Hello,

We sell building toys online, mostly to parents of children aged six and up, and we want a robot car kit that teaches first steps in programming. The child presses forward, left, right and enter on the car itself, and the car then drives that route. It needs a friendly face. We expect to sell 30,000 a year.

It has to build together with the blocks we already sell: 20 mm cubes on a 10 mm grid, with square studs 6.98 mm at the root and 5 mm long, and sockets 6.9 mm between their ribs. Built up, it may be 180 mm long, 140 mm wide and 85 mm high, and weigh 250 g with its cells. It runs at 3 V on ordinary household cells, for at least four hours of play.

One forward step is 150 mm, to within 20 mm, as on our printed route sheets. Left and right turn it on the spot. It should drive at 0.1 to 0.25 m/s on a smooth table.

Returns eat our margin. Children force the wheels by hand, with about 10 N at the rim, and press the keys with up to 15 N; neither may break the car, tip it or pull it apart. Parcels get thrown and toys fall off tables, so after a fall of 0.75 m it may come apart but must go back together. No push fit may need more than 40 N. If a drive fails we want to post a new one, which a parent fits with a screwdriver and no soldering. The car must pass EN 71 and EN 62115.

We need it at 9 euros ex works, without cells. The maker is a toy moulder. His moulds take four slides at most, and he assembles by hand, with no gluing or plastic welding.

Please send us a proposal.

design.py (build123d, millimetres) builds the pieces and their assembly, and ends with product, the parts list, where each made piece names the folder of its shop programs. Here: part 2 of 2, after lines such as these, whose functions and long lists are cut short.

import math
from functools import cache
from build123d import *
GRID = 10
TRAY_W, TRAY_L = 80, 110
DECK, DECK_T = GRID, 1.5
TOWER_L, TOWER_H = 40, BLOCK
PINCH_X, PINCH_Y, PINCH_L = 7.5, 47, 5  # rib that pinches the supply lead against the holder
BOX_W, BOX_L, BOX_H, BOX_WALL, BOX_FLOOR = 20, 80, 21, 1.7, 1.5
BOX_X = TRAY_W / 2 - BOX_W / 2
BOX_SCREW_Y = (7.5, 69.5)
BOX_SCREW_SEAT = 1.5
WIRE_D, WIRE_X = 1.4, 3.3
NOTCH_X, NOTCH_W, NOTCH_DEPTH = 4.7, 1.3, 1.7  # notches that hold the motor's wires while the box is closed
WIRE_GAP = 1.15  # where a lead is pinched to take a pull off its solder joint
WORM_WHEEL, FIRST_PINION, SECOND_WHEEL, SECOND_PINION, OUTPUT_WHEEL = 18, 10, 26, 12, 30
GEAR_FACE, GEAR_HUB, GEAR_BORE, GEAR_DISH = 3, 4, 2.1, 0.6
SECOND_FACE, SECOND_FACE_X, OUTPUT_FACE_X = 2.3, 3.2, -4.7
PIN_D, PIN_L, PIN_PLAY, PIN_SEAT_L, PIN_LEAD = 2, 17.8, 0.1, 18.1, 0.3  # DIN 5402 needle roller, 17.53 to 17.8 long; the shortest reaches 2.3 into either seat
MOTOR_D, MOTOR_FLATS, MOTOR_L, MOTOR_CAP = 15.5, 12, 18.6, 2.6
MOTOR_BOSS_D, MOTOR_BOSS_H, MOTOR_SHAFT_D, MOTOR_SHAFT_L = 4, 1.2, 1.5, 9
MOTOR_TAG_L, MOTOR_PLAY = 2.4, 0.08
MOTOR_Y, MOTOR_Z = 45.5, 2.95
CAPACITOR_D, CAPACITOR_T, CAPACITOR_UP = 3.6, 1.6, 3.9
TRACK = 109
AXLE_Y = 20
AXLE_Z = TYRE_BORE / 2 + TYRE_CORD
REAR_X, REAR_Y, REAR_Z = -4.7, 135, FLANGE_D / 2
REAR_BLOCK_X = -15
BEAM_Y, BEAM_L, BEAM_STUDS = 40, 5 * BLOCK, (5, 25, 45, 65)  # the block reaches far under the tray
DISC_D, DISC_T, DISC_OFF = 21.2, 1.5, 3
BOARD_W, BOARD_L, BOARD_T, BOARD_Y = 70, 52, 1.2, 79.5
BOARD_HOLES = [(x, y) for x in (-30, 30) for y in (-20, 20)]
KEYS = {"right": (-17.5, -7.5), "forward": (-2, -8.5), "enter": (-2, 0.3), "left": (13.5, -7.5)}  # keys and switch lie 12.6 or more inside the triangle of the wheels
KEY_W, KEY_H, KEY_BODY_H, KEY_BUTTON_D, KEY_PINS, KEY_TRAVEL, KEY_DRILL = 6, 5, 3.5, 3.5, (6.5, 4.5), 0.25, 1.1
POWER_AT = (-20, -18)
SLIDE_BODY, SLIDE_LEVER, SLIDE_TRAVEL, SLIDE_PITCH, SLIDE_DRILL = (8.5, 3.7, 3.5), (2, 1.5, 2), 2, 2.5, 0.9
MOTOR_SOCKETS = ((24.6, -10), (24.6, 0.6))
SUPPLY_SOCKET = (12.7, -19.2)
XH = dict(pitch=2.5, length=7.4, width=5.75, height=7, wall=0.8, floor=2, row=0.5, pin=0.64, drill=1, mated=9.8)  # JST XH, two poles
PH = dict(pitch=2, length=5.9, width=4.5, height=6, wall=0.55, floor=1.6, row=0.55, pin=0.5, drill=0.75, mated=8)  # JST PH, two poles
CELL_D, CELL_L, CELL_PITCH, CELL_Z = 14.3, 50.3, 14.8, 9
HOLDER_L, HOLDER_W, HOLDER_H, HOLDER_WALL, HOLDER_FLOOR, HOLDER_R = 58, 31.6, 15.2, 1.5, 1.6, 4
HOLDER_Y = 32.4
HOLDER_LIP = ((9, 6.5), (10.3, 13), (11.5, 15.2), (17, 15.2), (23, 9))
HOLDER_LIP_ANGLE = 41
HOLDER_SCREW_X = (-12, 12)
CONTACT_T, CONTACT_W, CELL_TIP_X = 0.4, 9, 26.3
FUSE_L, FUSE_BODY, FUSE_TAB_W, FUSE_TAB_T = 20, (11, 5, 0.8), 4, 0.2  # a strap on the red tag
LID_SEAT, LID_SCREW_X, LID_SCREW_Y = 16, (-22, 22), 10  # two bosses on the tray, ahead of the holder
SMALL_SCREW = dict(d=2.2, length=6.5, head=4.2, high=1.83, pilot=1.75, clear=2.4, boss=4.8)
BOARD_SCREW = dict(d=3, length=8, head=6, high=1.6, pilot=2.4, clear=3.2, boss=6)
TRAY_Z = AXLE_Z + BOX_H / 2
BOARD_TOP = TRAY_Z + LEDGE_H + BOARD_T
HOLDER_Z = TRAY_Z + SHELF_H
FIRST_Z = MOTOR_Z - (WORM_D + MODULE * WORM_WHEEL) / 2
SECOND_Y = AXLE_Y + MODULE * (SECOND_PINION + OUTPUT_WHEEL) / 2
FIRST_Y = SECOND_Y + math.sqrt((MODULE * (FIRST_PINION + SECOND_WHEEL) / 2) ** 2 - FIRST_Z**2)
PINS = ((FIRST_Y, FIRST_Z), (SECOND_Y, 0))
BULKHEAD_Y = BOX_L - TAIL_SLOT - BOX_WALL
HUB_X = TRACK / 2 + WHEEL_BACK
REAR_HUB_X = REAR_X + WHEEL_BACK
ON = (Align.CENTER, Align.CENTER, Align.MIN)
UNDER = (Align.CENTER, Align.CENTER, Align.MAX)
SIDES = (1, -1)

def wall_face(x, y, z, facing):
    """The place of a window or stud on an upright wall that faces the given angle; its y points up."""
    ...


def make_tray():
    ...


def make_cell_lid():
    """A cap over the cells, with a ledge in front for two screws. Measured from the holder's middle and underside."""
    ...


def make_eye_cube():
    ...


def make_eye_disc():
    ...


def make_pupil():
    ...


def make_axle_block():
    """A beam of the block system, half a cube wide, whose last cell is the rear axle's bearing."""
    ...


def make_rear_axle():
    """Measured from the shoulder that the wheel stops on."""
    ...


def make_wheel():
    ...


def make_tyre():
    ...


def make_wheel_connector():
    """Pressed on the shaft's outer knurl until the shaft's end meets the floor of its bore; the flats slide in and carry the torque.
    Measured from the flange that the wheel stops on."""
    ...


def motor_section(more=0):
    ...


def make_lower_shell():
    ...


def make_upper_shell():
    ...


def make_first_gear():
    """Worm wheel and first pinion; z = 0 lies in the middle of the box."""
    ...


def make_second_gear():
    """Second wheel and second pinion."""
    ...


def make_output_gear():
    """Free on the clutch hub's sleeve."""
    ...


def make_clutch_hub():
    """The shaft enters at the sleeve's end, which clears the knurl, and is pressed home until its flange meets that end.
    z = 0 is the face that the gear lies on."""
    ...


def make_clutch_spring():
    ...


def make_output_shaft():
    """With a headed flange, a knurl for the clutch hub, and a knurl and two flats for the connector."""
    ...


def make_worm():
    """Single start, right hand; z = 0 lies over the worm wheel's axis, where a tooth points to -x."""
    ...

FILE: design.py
# ---------------------------------------------------------------- bought parts


def make_motor():
    """The can's front lies on z = 0."""
    with BuildPart() as motor:
        extrude(motor_section(), amount=MOTOR_CAP - MOTOR_L)
        fillet(motor.edges().group_by(Axis.Z)[-1], 0.7)
        extrude(Pos(0, 0, MOTOR_CAP - MOTOR_L) * motor_section(-0.2), amount=-MOTOR_CAP)
        Cylinder(MOTOR_BOSS_D / 2, MOTOR_BOSS_H, align=ON)
        Cylinder(MOTOR_SHAFT_D / 2 + 0.02, 8, mode=Mode.SUBTRACT)
        with Locations((0, 0, -MOTOR_L)):
            Cylinder(MOTOR_BOSS_D / 2, 0.8, align=UNDER)
            with Locations((-WIRE_X, 0), (WIRE_X, 0)):
                Box(0.3, 1.8, MOTOR_TAG_L, align=UNDER)
    return motor.part


def make_motor_shaft():
    with BuildPart() as shaft:
        with Locations((0, 0, -3.9)):
            Cylinder(MOTOR_SHAFT_D / 2, MOTOR_SHAFT_L + 3.9, align=ON)
        chamfer(shaft.edges().group_by(Axis.Z)[-1], 0.2)
    return shaft.part


def make_capacitor():
    """A ceramic disc whose leads stand on the motor's tags."""
    with BuildPart() as capacitor:
        with Locations((0, CAPACITOR_UP)):
            Cylinder(CAPACITOR_D / 2, CAPACITOR_T)
        fillet(capacitor.edges().filter_by(GeomType.CIRCLE), 0.6)
        for s in SIDES:
            with BuildLine() as leg:
                FilletPolyline((s * WIRE_X, 0.9), (s * WIRE_X, CAPACITOR_UP), (s, CAPACITOR_UP), radius=1)
            with BuildSketch(Plane(leg.line @ 0, z_dir=leg.line % 0)):
                Circle(0.25)
            sweep(path=leg.line)
    return capacitor.part


def make_gear_pin():
    with BuildPart() as pin:
        Cylinder(PIN_D / 2, PIN_L, align=ON)
        chamfer(pin.edges().filter_by(GeomType.CIRCLE), 0.2)
    return pin.part


def tapping_screw(d, length, head, high, **_):
    with BuildPart() as screw:
        with BuildSketch(Plane.XZ):
            with BuildLine():
                Polyline((0, high), (0, -length), (0.1 * d, -length), (d / 2, 0.8 * d - length), (d / 2, 0), (head / 2, 0), (head / 2, 0.5 * high))
                TangentArc((head / 2, 0.5 * high), (0.28 * head, high), tangent=(0, 1))
                Line((0.28 * head, high), (0, high))
            make_face()
        revolve(axis=Axis.Z)
        for plane in (Plane.XZ, Plane.YZ):  # cross recess
            with BuildSketch(plane):
                Polygon((-0.27 * head, high), (-0.08 * head, 0.3 * high), (0.08 * head, 0.3 * high), (0.27 * head, high), align=None)
            extrude(amount=0.06 * head, both=True, mode=Mode.SUBTRACT)
    return screw.part


def make_small_screw():
    return tapping_screw(**SMALL_SCREW)


def make_board_screw():
    return tapping_screw(**BOARD_SCREW)


def make_cell():
    with BuildPart() as cell:
        Cylinder(CELL_D / 2, CELL_L - 1.2, align=ON)
        fillet(cell.edges().filter_by(GeomType.CIRCLE), 0.5)
        Cylinder(2.55, CELL_L, align=ON)
    return cell.part


def make_cell_holder():
    inner, cradle = HOLDER_L / 2 - HOLDER_WALL, CELL_D / 2 + 0.15
    with BuildPart() as holder:
        with BuildSketch(Plane.YZ):  # floor and side walls, which curl over the cells
            with Locations((-CELL_PITCH / 2, CELL_Z), (CELL_PITCH / 2, CELL_Z)):
                Circle(HOLDER_W / 2 - CELL_PITCH / 2)
            Rectangle(HOLDER_W, CELL_Z, align=(Align.CENTER, Align.MIN))
            with Locations((-CELL_PITCH / 2, CELL_Z), (CELL_PITCH / 2, CELL_Z)):
                Circle(cradle, mode=Mode.SUBTRACT)
            rise = GRID * math.tan(math.radians(HOLDER_LIP_ANGLE))
            corners = [(CELL_PITCH / 2, HOLDER_FLOOR), (CELL_PITCH / 2, CELL_Z), (CELL_PITCH / 2 + GRID, CELL_Z + rise), (CELL_PITCH / 2 + GRID, 2 * CELL_Z + rise)]
            Polygon(*corners, *[(-y, z) for y, z in corners[::-1]], align=None, mode=Mode.SUBTRACT)
        extrude(amount=inner, both=True)
        with BuildSketch(Plane.XZ):  # room for fingers between the lips
            side = [*HOLDER_LIP, (inner, HOLDER_LIP[-1][1]), (inner, 2 * HOLDER_H)]
            Polygon(*side, *[(-x, z) for x, z in side[::-1]], align=None)
        extrude(amount=HOLDER_W, both=True, mode=Mode.SUBTRACT)
        for s in SIDES:
            with BuildSketch(Plane.YZ.offset(s * inner)) as end:
                Rectangle(HOLDER_W, HOLDER_H, align=(Align.CENTER, Align.MIN))
                fillet(end.vertices().group_by(Axis.Y)[-1], HOLDER_R)
            extrude(amount=s * HOLDER_WALL)
            with Locations((s * (inner - 0.5), 0, HOLDER_FLOOR)):
                Box(1, 1, HOLDER_H - HOLDER_FLOOR - 0.5, align=ON)
        with Locations(*[(x, 0) for x in HOLDER_SCREW_X]):
            Cylinder(SMALL_SCREW["clear"] / 2, 2 * HOLDER_FLOOR, mode=Mode.SUBTRACT)
        with Locations((CONTACT_T / 2 - inner, -CELL_PITCH / 2), (CONTACT_T / 2 - inner, CELL_PITCH / 2)):
            Box(CONTACT_T, 2.2, CELL_Z, mode=Mode.SUBTRACT)
    return holder.part


def make_cell_contacts():
    """A spring and a plate with solder tags at one end, and a link with plate and spring at the other."""
    wall = HOLDER_L / 2 - HOLDER_WALL
    fitted = wall - CONTACT_T - (CELL_L - CELL_TIP_X)
    coil = Helix(pitch=fitted / 3, height=fitted, radius=4.8, cone_angle=-25)
    with BuildPart() as spring:
        with BuildSketch(Plane(coil @ 0, z_dir=coil % 0)):
            Circle(0.3)
        sweep(path=coil, is_frenet=True)
    with BuildPart() as contacts:
        for s in SIDES:
            with Locations(*[wall_face(s * wall, y, CELL_Z, 90 + s * 90) for y in (-CELL_PITCH / 2, CELL_PITCH / 2)]):
                Cylinder(CONTACT_W / 2 + 0.8, CONTACT_T, align=ON)
            with Locations(wall_face(s * wall, -s * CELL_PITCH / 2, CELL_Z, 90 + s * 90)):
                Cylinder(2, wall - CELL_TIP_X, align=ON)
            add(wall_face(s * (wall - CONTACT_T), s * CELL_PITCH / 2, CELL_Z, 90 + s * 90) * spring.part)
        with Locations((wall - 1.2, 0, CELL_Z - 5.2)):
            Box(CONTACT_T, 4, 1)
        with Locations((wall - 0.7, -1.8, CELL_Z - 5.2), (wall - 0.7, 1.8, CELL_Z - 5.2)):
            Box(1.4, CONTACT_T, 1)
        with Locations(*[(wall - CONTACT_T / 2, s * 4.3, CELL_Z - 4.4) for s in SIDES]):
            Box(CONTACT_T, 5.4, 2.6)
        with Locations(*[(CONTACT_T / 2 - wall, y, -1.6) for y in (-CELL_PITCH / 2, CELL_PITCH / 2)]):
            Box(CONTACT_T, 2.2, CELL_Z, align=ON)
    return contacts.part


def make_fuse():
    """A strap fuse along x, whose bent end lies on the holder's tag."""
    with BuildPart() as fuse:
        Box(*FUSE_BODY)
        Box(FUSE_L, FUSE_TAB_W, FUSE_TAB_T)
        with Locations(((FUSE_TAB_T - FUSE_L) / 2, 0, 0)):
            Box(FUSE_TAB_T, 2.2, 1)
    return fuse.part


def make_key_body():
    """A 6 x 6 tactile switch; the board's top lies on z = 0."""
    side, pin = KEY_W / 2, KEY_PINS[0] / 2
    leg = [(side - 0.3, 1), (side - 0.3, 1.3), (pin + 0.15, 1.3), (pin + 0.15, -3), (pin - 0.15, -3), (pin - 0.15, 1)]
    with BuildPart() as body:
        Box(KEY_W, KEY_W, KEY_BODY_H - 0.4, align=ON)
        Box(KEY_W - 0.3, KEY_W - 0.3, KEY_BODY_H, align=ON)
        with Locations((0, 0, KEY_BODY_H)):
            with GridLocations(4.4, 4.4, 2, 2):
                Cylinder(0.5, 0.3, align=ON)
            Cylinder(KEY_BUTTON_D / 2 + 0.05, 2 * (0.8 + KEY_TRAVEL), mode=Mode.SUBTRACT)
        for s in SIDES:
            with BuildSketch(Plane.XZ.offset(s * KEY_PINS[1] / 2)):
                Polygon(*leg, align=None)
                mirror(about=Plane.YZ)
            extrude(amount=0.35, both=True)
    return body.part


def make_key_button():
    with BuildPart() as button:
        with Locations((0, 0, KEY_H)):
            Cylinder(KEY_BUTTON_D / 2, KEY_H - KEY_BODY_H + 0.8, align=UNDER)
        fillet(button.edges().group_by(Axis.Z)[-1], 0.3)
    return button.part


def make_slide_body():
    length, width, height = SLIDE_BODY
    with BuildPart() as body:
        Box(length - 0.4, width - 0.4, height, align=ON)
        with Locations((0, 0, height)):
            Box(length, width, height - 0.8, align=UNDER)
            Box(SLIDE_LEVER[0] + SLIDE_TRAVEL, SLIDE_LEVER[1] + 0.2, 2, mode=Mode.SUBTRACT)
        with GridLocations(SLIDE_PITCH, 1, 3, 1):
            Box(0.6, 0.4, 3, align=UNDER)
    return body.part


def make_slide_lever():
    with BuildPart() as lever:
        with Locations((-SLIDE_TRAVEL / 2, 0, SLIDE_BODY[2] - 0.95)):
            Box(SLIDE_LEVER[0], SLIDE_LEVER[1], SLIDE_LEVER[2] + 0.95, align=ON)
    return lever.part


def header(pitch, length, width, height, wall, floor, row, pin, **_):
    """A shrouded two-pole socket; its pins stand on the x axis, and its two key slots face -y."""
    with BuildPart() as shroud:
        with Locations((0, row)):
            Box(length, width, height, align=ON)
            with Locations((0, 0, floor)):
                Box(length - 2 * wall, width - 2 * wall, height, align=ON, mode=Mode.SUBTRACT)
        with Locations(*[(s * (pitch / 2 + 0.5), row - width / 2, floor + 1) for s in SIDES]):
            Box(1, 2 * wall + 0.1, height, align=ON, mode=Mode.SUBTRACT)
        with Locations(*[(s * pitch / 2, row - width / 2) for s in SIDES]):
            Box(1.2, 1.6, 1.6, mode=Mode.SUBTRACT)
        with Locations(*[(s * pitch / 2, 0, -3) for s in SIDES]):
            Box(pin, pin, height + 2, align=ON)
    return shroud.part


def plug(pitch, length, width, height, wall, floor, row, pin, mated, **_):
    """The keyed plug, as it sits in its socket."""
    with BuildPart() as housing:
        with Locations((0, row, floor)):
            Box(length - 2 * wall + 0.04, width - 2 * wall + 0.04, mated - floor, align=ON)
        chamfer(housing.edges().group_by(Axis.Z)[0], 0.3)
        with Locations((0, row, mated)):
            Box(length - 0.1, width - 2 * wall + 0.6, 0.9, align=UNDER)
        with Locations(*[(s * (pitch / 2 + 0.5), row - width / 2 + wall, floor + 1.2) for s in SIDES]):
            Box(0.8, 1.6 * wall, mated - floor - 1.2, align=ON)
        for s in SIDES:
            with Locations((s * pitch / 2, 0, floor)):
                Box(pin, pin, height - floor - 0.8, align=ON, mode=Mode.SUBTRACT)
            with Locations((s * pitch / 2, 0, mated)):
                Box(WIRE_D + 0.2, WIRE_D + 0.4, 1.5, align=UNDER, mode=Mode.SUBTRACT)
    return housing.part


def make_motor_socket():
    return header(**XH)


def make_motor_plug():
    return plug(**XH)


def make_supply_socket():
    return header(**PH)


def make_supply_plug():
    return plug(**PH)


def make_board():
    """The bare board, with the holes of the screws, keys, switch and sockets."""
    with BuildPart() as board:
        with BuildSketch():
            Rectangle(BOARD_W, BOARD_L)
            with Locations(*BOARD_HOLES):
                Circle(BOARD_SCREW["clear"] / 2, mode=Mode.SUBTRACT)
            with Locations(*KEYS.values()):
                with GridLocations(*KEY_PINS, 2, 2):
                    Circle(KEY_DRILL / 2, mode=Mode.SUBTRACT)
            with Locations(POWER_AT):
                with GridLocations(SLIDE_PITCH, 1, 3, 1):
                    Circle(SLIDE_DRILL / 2, mode=Mode.SUBTRACT)
            with Locations(*MOTOR_SOCKETS):
                with GridLocations(1, XH["pitch"], 1, 2):
                    Circle(XH["drill"] / 2, mode=Mode.SUBTRACT)
            with Locations(SUPPLY_SOCKET):
                with GridLocations(PH["pitch"], 1, 2, 1):
                    Circle(PH["drill"] / 2, mode=Mode.SUBTRACT)
        extrude(amount=BOARD_T)
    return board.part


# ---------------------------------------------------------------- places in the car


def meshing(angle, count, other, toward):
    """The angle of a tooth of a gear with `other` teeth, which lies at the angle `toward` from one with `count` teeth and a tooth at `angle`."""
    return toward + 180 - (0.5 - (toward - angle) * count / 360) * 360 / other


FIRST_TURN = 90 + 180 / WORM_WHEEL
SECOND_TURN = meshing(FIRST_TURN, FIRST_PINION, SECOND_WHEEL, math.degrees(math.atan2(-FIRST_Z, SECOND_Y - FIRST_Y)))
OUTPUT_TURN = meshing(SECOND_TURN, SECOND_PINION, OUTPUT_WHEEL, 180)


def axle(side, out, y=AXLE_Y, z=0, turn=OUTPUT_TURN):
    """A place on a cross axis of the left (1) or right (-1) box, `out` from its middle, with z pointing outward."""
    a = math.radians(turn)
    return Plane((side * (BOX_X + out), y, AXLE_Z + z), x_dir=(0, math.cos(a), math.sin(a)), z_dir=(side, 0, 0)).location


def motor_axis(side, y, x_dir=(1, 0, 0)):
    return Plane((side * BOX_X, y, AXLE_Z + MOTOR_Z), x_dir=x_dir, z_dir=(0, -1, 0)).location


def on_board(at, turn=0):
    return Location((at[0], BOARD_Y + at[1], BOARD_TOP), (0, 0, turn))


def eye(side, out):
    return wall_face(side * TRAY_W / 2, -out, TRAY_Z + TOWER_H + GRID, 270)


# ---------------------------------------------------------------- wiring

DECK_WIRE_Z = TRAY_Z + DECK + WIRE_D / 2 + 0.4
UNDER_WIRE_Z = TRAY_Z - WIRE_D - 0.6
ACROSS, ALONG = (1, 0, 0), (0, 1, 0)


def wire(colour, points):
    """One stranded wire through points (place, direction or None)."""
    spots = [Vector(place) for place, way in points]
    through = []
    for k, (place, way) in enumerate(points):
        if way is None:
            before, after = spots[k] - spots[k - 1], spots[k + 1] - spots[k]
            way = before.normalized() * after.length + after.normalized() * before.length
        through.append(["frame", [round(v, 2) for v in spots[k]], [round(v, 3) for v in Vector(way).normalized()]])
    return {"d": WIRE_D, "finish": f"{colour} plastic", "through": through}


def twin_lead(plug_at, pitch, mated, across, route, ends):
    """A red and a black wire that leave a plug, run side by side along route (place, the side that the red one lies on) and part for their own ends."""
    wires = []
    for colour, s in (("red", 1), ("black", -1)):
        start = on_board(plug_at).position + Vector(across) * (s * pitch / 2)
        points = [(start + Vector(0, 0, mated - 1.4), (0, 0, 1)), (start + Vector(0, 0, mated + 0.3), (0, 0, 1))]
        points += [(Vector(place) + Vector(side).normalized() * (s * (WIRE_D / 2 + 0.1)), None) for place, side in route]
        wires.append(wire(colour, points + ends(s)))
    return wires


def motor_ends(side):
    """From under the tray, through the slot and the bulkhead's notches and round the screw's boss, to the motor's tags."""
    notch, forward = WIRE_GAP / 2 - NOTCH_DEPTH, (0, -1, 0)
    way = ((NOTCH_X, BOX_L, -0.8), (NOTCH_X, BULKHEAD_Y + BOX_WALL, notch), (NOTCH_X, BULKHEAD_Y, notch))
    fork = Vector(side * (BOX_X - 5), BOX_L + 16, UNDER_WIRE_Z - 1)
    tag = (MOTOR_Y + MOTOR_L + MOTOR_TAG_L, AXLE_Z + MOTOR_Z)
    return lambda s: [(fork + Vector(s * (WIRE_D / 2 + 0.1), 0, 0), (0, -1, -0.3)), *[((side * BOX_X + s * x, y, AXLE_Z + z), forward) for x, y, z in way],
                      ((side * BOX_X + s * WIRE_X, *tag), (-0.3 * s, -1, 0.3))]


def holder_ends(s):
    """Under the holder to the fuse on its red tag and to its black tag: red lies on the tags' side and turns off first, and black goes round it."""
    y, x = HOLDER_Y + s * CELL_PITCH / 2, PINCH_X - s * (WIRE_D / 2 + 0.05)
    turn = 5.5 + s * 1.3
    tag = HOLDER_WALL + CONTACT_T - HOLDER_L / 2 + (FUSE_L if s > 0 else 0)
    return [((x, PINCH_Y, HOLDER_Z - WIRE_GAP / 2), (0, -1, 0)), *([((x, y + turn, DECK_WIRE_Z), (0, -1, 0))] if s < 0 else []), ((x - turn - 1, y, DECK_WIRE_Z), (-1, 0, 0)), ((tag, y, DECK_WIRE_Z), (-1, 0, 0))]


RIGHT_ROUTE = [((26.8, 69.5, 61.3), ALONG), ((31.5, 69.6, 63.5), ALONG), ((36.8, 70, 62.4), ALONG), ((40.6, 70.6, 58.3), ALONG), ((42, 71.3, 52.6), ALONG), ((41, 71.4, 47), ALONG),
               ((37.5, 70.6, 43.4), ALONG), ((32, 69.3, DECK_WIRE_Z + 0.1), ALONG), ((22, 68.5, DECK_WIRE_Z), ALONG), ((0, 73, DECK_WIRE_Z), (1, 2, 0)), ((-17, 86, DECK_WIRE_Z), (2, 1, 0)),
               ((-21, 99, DECK_WIRE_Z + 0.3), ACROSS), ((-21, 105, 44), ACROSS), ((-20.5, 110.5, 46.2), ACROSS), ((-20.5, 115, 42.5), ACROSS), ((-22.5, 115.5, 36), ACROSS),
               ((-25, 112.8, 30.3), ACROSS), ((-25.5, 106, UNDER_WIRE_Z), ACROSS)]
LEFT_ROUTE = [((26.6, 80.1, 60.4), ALONG), ((31, 80, 62), ALONG), ((36.3, 79.8, 60.6), ALONG), ((40.6, 79.5, 56.8), ALONG), ((42.5, 78.8, 51.8), ALONG), ((41.4, 77.6, 46.6), ALONG),
              ((37.8, 76.2, 43.3), ALONG), ((32.5, 75.4, DECK_WIRE_Z + 0.1), ALONG), ((25, 77.8, DECK_WIRE_Z), (1, 1, 0)), ((21.5, 86, DECK_WIRE_Z), ACROSS), ((21, 99, DECK_WIRE_Z), ACROSS),
              ((21, 105.5, 43.3), ACROSS), ((22.8, 111, 45.2), (2, -1, 0)), ((27.5, 113.8, 46.9), (0, -1, -0.5)), ((32.5, 114.2, 47.6), (0, -1, -0.6)), ((36.2, 113.4, 44.4), (-0.3, -1, 0)),
              ((35.2, 113.2, 38.5), (0.2, -1, 0)), ((32.8, 113.4, 32.8), (1, -1, 0)), ((29, 108.2, UNDER_WIRE_Z), (2, -1, 0))]
# The supply lead makes half a twist on its way down behind the holder.
SUPPLY_ROUTE = [((11.8, 59.5, 59.5), (2, -1, 0)), ((8.8, 57.5, 63), (1, -1, -0.6)), ((4.6, 54.9, 63.2), (0.9, -0.3, -1)), ((2.2, 52.8, 59.5), (1, 0.3, 0)), ((3.4, 51.8, 55), (0.6, 1, 0)),
                ((5.6, 51.6, 50.8), (-0.5, 1, -0.2)), ((7.2, 51.2, 46.6), (-1, 0.3, -0.2))]


def copies(piece, *numbers):
    return [f"{piece}-{n}" for n in numbers]


def gearmotor(n):
    """The steps that build the left (1) or right (2) gearmotor. Clutch teeth and pins are greased as they go in, and the grease keeps each pin in its gear;
    worm, teeth and journals are greased, and the two wires pushed into their notches, before the upper shell comes down."""
    out = [SIDES[n - 1], 0, 0]
    inward, up, down = [-out[0], 0, 0], [0, 0, 1], [0, 0, -1]
    return [
        {"group": f"output {n}", "steps": [
            {"put": [f"Clutch hub-{n}"]}, {"put": [f"Output gear-{n}"], "from": out, "travel": 14}, {"put": [f"Clutch spring-{n}"], "from": out, "travel": 12},
            {"put": [f"Output shaft-{n}"], "from": out, "travel": 20}]},
        *[{"group": f"{stage} {n}", "steps": [{"put": [f"{stage.capitalize()} gear-{n}"]}, {"put": [f"Gear pin-{pin}"], "from": out, "travel": 20}]}
          for stage, pin in (("second", 2 * n), ("first", 2 * n - 1))],
        {"group": f"motor {n}", "steps": [
            {"put": [f"Motor-{n}", f"Motor shaft-{n}"]}, {"put": [f"Worm-{n}"], "from": [0, -1, 0], "travel": 12}, {"put": [f"Capacitor-{n}"], "from": up, "travel": 10}]},
        {"group": f"train {n}", "steps": [
            {"put": [f"@second {n}"]}, {"put": [f"@first {n}"], "from": [0, FIRST_Y - SECOND_Y, FIRST_Z], "travel": 10}, {"put": [f"@output {n}"], "from": [0, -1, 0], "travel": 10}]},
        {"group": f"gearmotor {n}", "steps": [
            {"put": [f"Lower shell-{n}"]}, *[{"put": [f"@{part} {n}"], "from": up, "travel": 22} for part in ("train", "motor")],
            {"put": [f"Upper shell-{n}"], "from": up, "travel": 20}, {"put": copies("Small screw", 2 * n - 1, 2 * n), "from": down, "travel": 20},
            {"put": [f"Wheel connector-{n}"], "from": out, "travel": 15}]},  # pressed on while a pin backs the shaft's inner end
        {"put": [f"@gearmotor {n}"], "from": down, "travel": 20},
        {"group": f"wheel {n}", "steps": [{"put": [f"Wheel-{n}"]}, {"put": [f"Tyre-{n}"], "from": inward, "travel": 10}]},
        {"put": [f"@wheel {n}"], "from": out, "travel": 15},
    ]


if __name__ == "__main__":
    upper_shell, lower_shell, motor, motor_shaft, capacitor, worm = make_upper_shell(), make_lower_shell(), make_motor(), make_motor_shaft(), make_capacitor(), make_worm()
    first_gear, second_gear, output_gear, gear_pin, output_shaft = make_first_gear(), make_second_gear(), make_output_gear(), make_gear_pin(), make_output_shaft()
    clutch_hub, clutch_spring, connector, wheel, tyre = make_clutch_hub(), make_clutch_spring(), make_wheel_connector(), make_wheel(), make_tyre()
    cube, disc, pupil, cell, small_screw, board_screw = make_eye_cube(), make_eye_disc(), make_pupil(), make_cell(), make_small_screw(), make_board_screw()
    key_body, key_button, motor_socket, motor_plug = make_key_body(), make_key_button(), make_motor_socket(), make_motor_plug()
    assembly = Compound(children=[
        Pos(0, 0, TRAY_Z) * make_tray(),  # Tray-1
        *[Pos(s * BOX_X, 0, AXLE_Z) * upper_shell for s in SIDES],  # Upper shell
        *[Pos(s * BOX_X, 0, AXLE_Z) * lower_shell for s in SIDES],  # Lower shell
        *[Location((s * BOX_X, y, AXLE_Z - BOX_SCREW_SEAT), (180, 0, 0)) * small_screw for s in SIDES for y in BOX_SCREW_Y],  # Small screw
        *[motor_axis(s, MOTOR_Y) * motor for s in SIDES],  # Motor
        *[motor_axis(s, MOTOR_Y) * motor_shaft for s in SIDES],  # Motor shaft
        *[motor_axis(s, MOTOR_Y + MOTOR_L + MOTOR_TAG_L / 2) * capacitor for s in SIDES],  # Capacitor
        *[motor_axis(s, FIRST_Y, (0, 0, 1)) * worm for s in SIDES],  # Worm
        *[axle(s, 0, FIRST_Y, FIRST_Z, FIRST_TURN) * first_gear for s in SIDES],  # First gear
        *[axle(s, 0, SECOND_Y, 0, SECOND_TURN) * second_gear for s in SIDES],  # Second gear
        *[axle(s, -PIN_L / 2, y, z) * gear_pin for s in SIDES for y, z in PINS],  # Gear pin
        *[axle(s, 0) * output_shaft for s in SIDES],  # Output shaft
        *[axle(s, OUTPUT_FACE_X) * clutch_hub for s in SIDES],  # Clutch hub
        *[axle(s, OUTPUT_FACE_X) * output_gear for s in SIDES],  # Output gear
        *[axle(s, OUTPUT_FACE_X + GEAR_FACE) * clutch_spring for s in SIDES],  # Clutch spring
        *[axle(s, HUB_X - BOX_X) * connector for s in SIDES],  # Wheel connector
        *[axle(s, TRACK / 2 - BOX_X) * wheel for s in SIDES],  # Wheel
        *[axle(s, TRACK / 2 - BOX_X) * tyre for s in SIDES],  # Tyre
        wall_face(REAR_X, REAR_Y, REAR_Z, 0) * wheel,  # Wheel-3
        wall_face(REAR_HUB_X, REAR_Y, REAR_Z, 0) * make_rear_axle(),  # Rear axle-1
        Pos(REAR_BLOCK_X, BEAM_Y, TRAY_Z) * make_axle_block(),  # Axle block-1
        *[Location((s * TRAY_W / 2, GRID, TRAY_Z + TOWER_H), (0, 0, 45 * s - 45)) * cube for s in SIDES],  # Eye cube
        *[eye(s, 0) * disc for s in SIDES],  # Eye disc
        *[eye(s, DISC_OFF + DISC_T) * pupil for s in SIDES],  # Pupil
        Pos(0, HOLDER_Y, HOLDER_Z) * make_cell_holder(),  # Cell holder-1
        Pos(0, HOLDER_Y, HOLDER_Z) * make_cell_contacts(),  # Cell contacts-1
        *[Pos(x, HOLDER_Y, HOLDER_Z + HOLDER_FLOOR) * small_screw for x in HOLDER_SCREW_X],  # Small screw
        *[wall_face(s * (CELL_TIP_X - CELL_L), HOLDER_Y - s * CELL_PITCH / 2, HOLDER_Z + CELL_Z, 90 - s * 90) * cell for s in SIDES],  # Cell
        Pos(HOLDER_WALL + CONTACT_T - HOLDER_L / 2 + FUSE_L / 2, HOLDER_Y + CELL_PITCH / 2, DECK_WIRE_Z) * make_fuse(),  # Fuse-1
        Pos(0, HOLDER_Y, HOLDER_Z) * make_cell_lid(),  # Cell lid-1
        *[Pos(x, LID_SCREW_Y, TRAY_Z + LID_SEAT + HOLDER_FLOOR) * small_screw for x in LID_SCREW_X],  # Small screw
        Pos(0, BOARD_Y, BOARD_TOP - BOARD_T) * make_board(),  # Board-1
        *[on_board(at, 20) * board_screw for at in BOARD_HOLES],  # Board screw
        *[on_board(at) * key_body for at in KEYS.values()],  # Key body
        *[on_board(at) * key_button for at in KEYS.values()],  # Key button
        on_board(POWER_AT) * make_slide_body(),  # Power switch-1
        on_board(POWER_AT) * make_slide_lever(),  # Power lever-1
        *[on_board(at, 90) * motor_socket for at in MOTOR_SOCKETS],  # Motor socket
        *[on_board(at, 90) * motor_plug for at in MOTOR_SOCKETS],  # Motor plug
        on_board(SUPPLY_SOCKET, 180) * make_supply_socket(),  # Supply socket-1
        on_board(SUPPLY_SOCKET, 180) * make_supply_plug(),  # Supply plug-1
    ])

    GREY, WHITE, BLACK, BLUE = "#c2c3c5 plastic", "#f7f2e8 plastic", "#18181a plastic", "#b7e0ea plastic"
    MOTOR = "small brushed DC motor 030, 3 V, 11000 rpm, 0.7 A and 1.1 mN m at stall, 1.5 shaft with knurled end"
    HOLDER = "battery holder 2 x AA, 58 x 31.6 x 15, solder tags, 3 V"
    KEY = "tact push switch TS-6650, 6 x 6, 5 high, four pins, 1.6 N, 12 V 50 mA"
    SLIDE = "slide switch SPDT, 8.5 x 3.7, 2 mm travel, lever 2"
    STEP = 150  # one stored step
    HANDS = {1: "left", 2: "right"}
    UP, DOWN, FORWARD = [0, 0, 1], [0, 0, -1], [0, -1, 0]

    def made(folder, material, finish):
        return {"folder": folder, "material": material, "finish": finish}

    def hinge(name, at, axis=(1, 0, 0)):
        return {"name": name, "type": "hinge", "on": "frame", "moves": name, "at": list(at.position), "axis": list(axis)}

    product = {
        "name": "Push-button programmable robot car",
        "yearly": 30000,
        "pieces": {
            "Tray": made("tray", "ABS", GREY),
            "Cell lid": made("cell_lid", "ABS", GREY),
            "Upper shell": made("upper_shell", "ABS", GREY),
            "Lower shell": made("lower_shell", "ABS", GREY),
            "Worm": made("worm", "PA6", "white plastic"),
            "First gear": made("first_gear", "acetal (POM)", "white plastic"),
            "Second gear": made("second_gear", "PA6", "white plastic"),
            "Output gear": made("output_gear", "acetal (POM)", "white plastic"),
            "Clutch hub": made("clutch_hub", "PA6", "white plastic"),
            "Clutch spring": made("clutch_spring", "spring steel", "steel"),
            "Output shaft": made("output_shaft", "cold-heading steel C10C", "nickel"),
            "Wheel connector": made("wheel_connector", "acetal (POM)", GREY),
            "Wheel": made("wheel", "ABS", BLACK),
            "Tyre": made("tyre", "rubber NR", "black rubber"),
            "Rear axle": made("rear_axle", "acetal (POM)", GREY),
            "Axle block": made("axle_block", "ABS", BLUE),
            "Eye cube": made("eye_cube", "ABS", WHITE),
            "Eye disc": made("eye_disc", "ABS", "#f6f4f4 plastic"),
            "Pupil": made("pupil", "ABS", BLACK),
            "Board": made("board", "FR4", "#12967a plastic"),
            "Motor": {"bought": MOTOR, "material": "steel", "finish": "zinc steel", "grams": 10.8},
            "Motor shaft": {"bought": MOTOR, "material": "steel", "finish": "steel", "grams": 0.2},
            "Capacitor": {"bought": "ceramic disc capacitor 100 nF 50 V", "material": "ceramic", "finish": "#c8782a plastic", "grams": 0.1},
            "Gear pin": {"bought": "needle roller DIN 5402, 2 x 17.8", "material": "steel", "finish": "steel", "grams": 0.44},
            "Small screw": {"bought": "TAPPING 2.2x6.5"},
            "Board screw": {"bought": "low pan head tapping screw 3 x 8, cross recess", "material": "steel", "finish": "nickel", "grams": 0.6,
                            "threads": [{"male": True, "d": BOARD_SCREW["d"], "pitch": -1.2, "from": [0, 0, 0], "to": [0, 0, -BOARD_SCREW["length"]]}]},
            "Cell holder": {"bought": HOLDER, "material": "PP", "finish": BLACK, "grams": 6},
            # Only the two springs give; the plates are riveted to the holder
            "Cell contacts": {"bought": HOLDER, "material": "spring steel, nickel plated", "finish": "nickel", "grams": 1.5, "flexible": True},
            "Cell": {"bought": "CELL AA", "finish": "#e0b64e paint", "grams": 23},
            "Fuse": {"bought": "resettable strap fuse 1.5 A, 20 x 5 x 0.8, solder tabs", "material": "steel, nickel plated", "finish": "nickel", "grams": 0.3},
            "Key body": {"bought": KEY, "material": "pa6", "finish": "black plastic", "grams": 0.25},
            "Key button": {"bought": KEY, "material": "pom", "finish": "black plastic", "grams": 0.03},
            "Power switch": {"bought": SLIDE, "material": "zinc steel", "finish": "blackened steel", "grams": 0.24},
            "Power lever": {"bought": SLIDE, "material": "pom", "finish": "black plastic", "grams": 0.04},
            "Motor socket": {"bought": "board socket JST B2B-XH-A, 2 poles, 2.5 mm, 3 A", "material": "pa6", "finish": "white plastic", "grams": 0.25},
            "Motor plug": {"bought": "crimp plug JST XHP-2, 2 poles, 2.5 mm, 3 A", "material": "pa6", "finish": "white plastic", "grams": 0.25},
            "Supply socket": {"bought": "board socket JST B2B-PH-K, 2 poles, 2 mm, 2 A", "material": "pa6", "finish": "white plastic", "grams": 0.12},
            "Supply plug": {"bought": "crimp plug JST PHR-2, 2 poles, 2 mm, 2 A", "material": "pa6", "finish": "white plastic", "grams": 0.12},
        },
        "bodies": {
            "frame": ["Tray-1"],
            **{f"{hand} wheel": [f"{piece}-{n}" for piece in ("Output shaft", "Clutch hub", "Output gear", "Clutch spring", "Wheel connector", "Wheel", "Tyre")] for n, hand in HANDS.items()},
            **{f"{hand} second gear": [f"Second gear-{n}"] for n, hand in HANDS.items()},
            **{f"{hand} first gear": [f"First gear-{n}"] for n, hand in HANDS.items()},
            **{f"{hand} rotor": [f"Motor shaft-{n}", f"Worm-{n}"] for n, hand in HANDS.items()},
            "rear wheel": ["Rear axle-1", "Wheel-3"],
            **{f"{key} key": [f"Key button-{n}"] for n, key in enumerate(KEYS, 1)},
            "power": ["Power lever-1"],
        },
        "joins": [
            *[[f"{a}-{n}", f"{b}-{n}", "press"] for n in HANDS for a, b in (
                ("Worm", "Motor shaft"), ("Clutch hub", "Output shaft"), ("Wheel connector", "Output shaft"), ("Wheel", "Wheel connector"),
                ("Tyre", "Wheel"), ("Eye disc", "Eye cube"), ("Pupil", "Eye disc"), ("Motor plug", "Motor socket"))],
            *[[f"{piece}-{n}", "Tray-1", "press"] for n in HANDS for piece in ("Upper shell", "Eye cube")],
            *[[f"Capacitor-{n}", f"Motor-{n}", "solder"] for n in HANDS],
            *[[f"Cell-{n}", "Cell holder-1", "snap"] for n in HANDS],
            ["Axle block-1", "Tray-1", "press"], ["Wheel-3", "Rear axle-1", "press"], ["Supply plug-1", "Supply socket-1", "press"],
            ["Fuse-1", "Cell contacts-1", "solder"],
            *[[part, "Board-1", "solder"] for part in (*copies("Key body", 1, 2, 3, 4), *copies("Motor socket", 1, 2), "Supply socket-1", "Power switch-1")],
        ],
        "joints": [
            *[hinge(f"{hand} wheel", axle(SIDES[n - 1], 0)) for n, hand in HANDS.items()],
            *[hinge(f"{hand} second gear", axle(SIDES[n - 1], 0, SECOND_Y)) for n, hand in HANDS.items()],
            *[hinge(f"{hand} first gear", axle(SIDES[n - 1], 0, FIRST_Y, FIRST_Z)) for n, hand in HANDS.items()],
            *[hinge(f"{hand} rotor", motor_axis(SIDES[n - 1], MOTOR_Y), FORWARD) for n, hand in HANDS.items()],
            hinge("rear wheel", Pos(REAR_BLOCK_X, REAR_Y, REAR_Z)),
            *[{"name": f"{key} key", "type": "slide", "on": "frame", "moves": f"{key} key", "at": list(on_board(at).position + Vector(0, 0, KEY_H)), "axis": DOWN, "range": [0, KEY_TRAVEL]} for key, at in KEYS.items()],
            {"name": "power", "type": "slide", "on": "frame", "moves": "power", "at": list(on_board(POWER_AT).position + Vector(0, 0, SLIDE_BODY[2])), "axis": [1, 0, 0], "range": [0, SLIDE_TRAVEL]},
        ],
        # The rotor drives the wheel, and the worm cannot be driven back; the couples are listed from the wheel to the rotor
        "couples": [couple for n, hand in HANDS.items() for couple in (
            {"follows": f"{hand} second gear", "drive": f"{hand} wheel", "ratio": -OUTPUT_WHEEL / SECOND_PINION, "between": [f"Second gear-{n}", f"Output gear-{n}"]},
            {"follows": f"{hand} first gear", "drive": f"{hand} second gear", "ratio": -SECOND_WHEEL / FIRST_PINION, "between": [f"First gear-{n}", f"Second gear-{n}"]},
            {"follows": f"{hand} rotor", "drive": f"{hand} first gear", "ratio": -WORM_WHEEL, "between": [f"Worm-{n}", f"First gear-{n}"]})],
        # 1.1 mN m at stall x 117 x 0.35 (worm and two spur stages, all greased) = 0.045 N m; 11000 rpm / 117 = 94 rpm, which is 0.2 m/s on the floor.
        "drives": [{"joint": f"{hand} wheel", "by": [f"Motor-{n}", f"Motor shaft-{n}"], "rated": 0.013, "peak": 0.045, "speed": 564, "brake": False} for n, hand in HANDS.items()],
        "rolls": {"along": FORWARD, "wheels": [["left wheel", "Tyre-1"], ["right wheel", "Tyre-2"], ["rear wheel", "Wheel-3"]]},
        "carries": [{"on": ["Board-1"], "newtons": 15}],  # a firm press on the keys, which work at 1.6 N
        # One rail: 3 V from two AA cells in series, 0.3 A running and 1.4 A with both motors stalled; holder tags, resettable fuse F1 (1.5 A) on the red one, supply lead, socket J1,
        # MOSFET Q10, which blocks reversed cells, and MOSFET Q1, by which the power switch SW5 cuts the controller and both drives.
        # Logic rail: 3.3 V, 10 mA, from that rail through the step-up converter U2, which works from 0.9 V; it feeds the controller U1, the gates, the lamp and the keys.
        # Right motor, 0.7 A: H-bridge Q2 to Q5 (4 A), shunt R14, socket J2 and the front lead. Left motor, 0.7 A: H-bridge Q6 to Q9 (4 A), shunt R15, socket J3 and the rear lead.
        # A held wheel: U1 reads both shunts, and stops the motors once either draws over 0.35 A for half a second. F1 is for shorts, and the clutch for a forcing hand.
        # All wires are 26 AWG (2 A). The four keys lie on the board, on two analogue inputs of U1, which comes with the maker's program in it.
        # The car has no brakes or encoders. U1 times the steps and turns, and lengthens them as the 3 V rail falls, which it reads on another analogue input.
        "cables": [
            *twin_lead(SUPPLY_SOCKET, PH["pitch"], PH["mated"], ACROSS, SUPPLY_ROUTE, holder_ends),
            *twin_lead(MOTOR_SOCKETS[0], XH["pitch"], XH["mated"], ALONG, RIGHT_ROUTE, motor_ends(-1)),
            *twin_lead(MOTOR_SOCKETS[1], XH["pitch"], XH["mated"], ALONG, LEFT_ROUTE, motor_ends(1)),
        ],

        "order": [
            {"put": ["Tray-1"]},
            {"group": "holder", "steps": [{"put": ["Cell holder-1", "Cell contacts-1"]}, {"put": ["Fuse-1"], "from": DOWN, "travel": 10}]},
            {"put": ["@holder"], "from": UP, "travel": 25},
            {"put": copies("Small screw", 5, 6), "from": UP, "travel": 25},
            {"group": "controller", "steps": [
                {"put": ["Board-1"]}, *[{"put": [f"Key body-{n}", f"Key button-{n}"], "from": UP, "travel": 10} for n in range(1, len(KEYS) + 1)],
                {"put": ["Power switch-1", "Power lever-1"], "from": UP, "travel": 10}, {"put": [*copies("Motor socket", 1, 2), "Supply socket-1"], "from": UP, "travel": 12}]},
            *gearmotor(1), *gearmotor(2),
            # The motor leads are laid on the deck first, for the board goes on over them.
            {"put": ["@controller"], "from": UP, "travel": 20},
            {"put": copies("Board screw", 1, 2, 3, 4), "from": UP, "travel": 20},
            {"group": "tail", "steps": [
                {"put": ["Axle block-1"]}, {"put": ["Rear axle-1"], "from": [-1, 0, 0], "travel": 22}, {"put": ["Wheel-3"], "from": [1, 0, 0], "travel": 12}]},
            {"put": ["@tail"], "from": DOWN, "travel": 25},
            *[step for n in HANDS for step in (
                {"group": f"eye {n}", "steps": [{"put": [f"Eye cube-{n}"]}, {"put": [f"Eye disc-{n}"], "from": FORWARD, "travel": 10}, {"put": [f"Pupil-{n}"], "from": FORWARD, "travel": 10}]},
                {"put": [f"@eye {n}"], "from": UP, "travel": 15})],
            {"put": [*copies("Motor plug", 1, 2), "Supply plug-1"], "from": UP, "travel": 15},
            {"put": ["Cell-1"], "path": [[0, 1.5, 6], [0, 0, 25]]},
            {"put": ["Cell-2"], "path": [[0, -1.5, 6], [0, 0, 25]]},
            {"put": ["Cell lid-1"], "from": UP, "travel": 25},
            {"put": copies("Small screw", 7, 8), "from": UP, "travel": 20},
        ],
        "show": [
            {"move": {"power": SLIDE_TRAVEL}, "seconds": 0.3},
            *[{"move": {f"{key} key": depth}, "seconds": 0.18} for key in ("forward", "forward", "forward", "enter") for depth in (KEY_TRAVEL, 0)],
            {"light": True, "seconds": 0.2},
            *[{"move": {"roll": k * STEP}, "seconds": 1.3} for k in (1, 2, 3)],
        ],
        "spec": {"grams": 215, "size": [124, 159, 71.6], "volts": 3},
    }
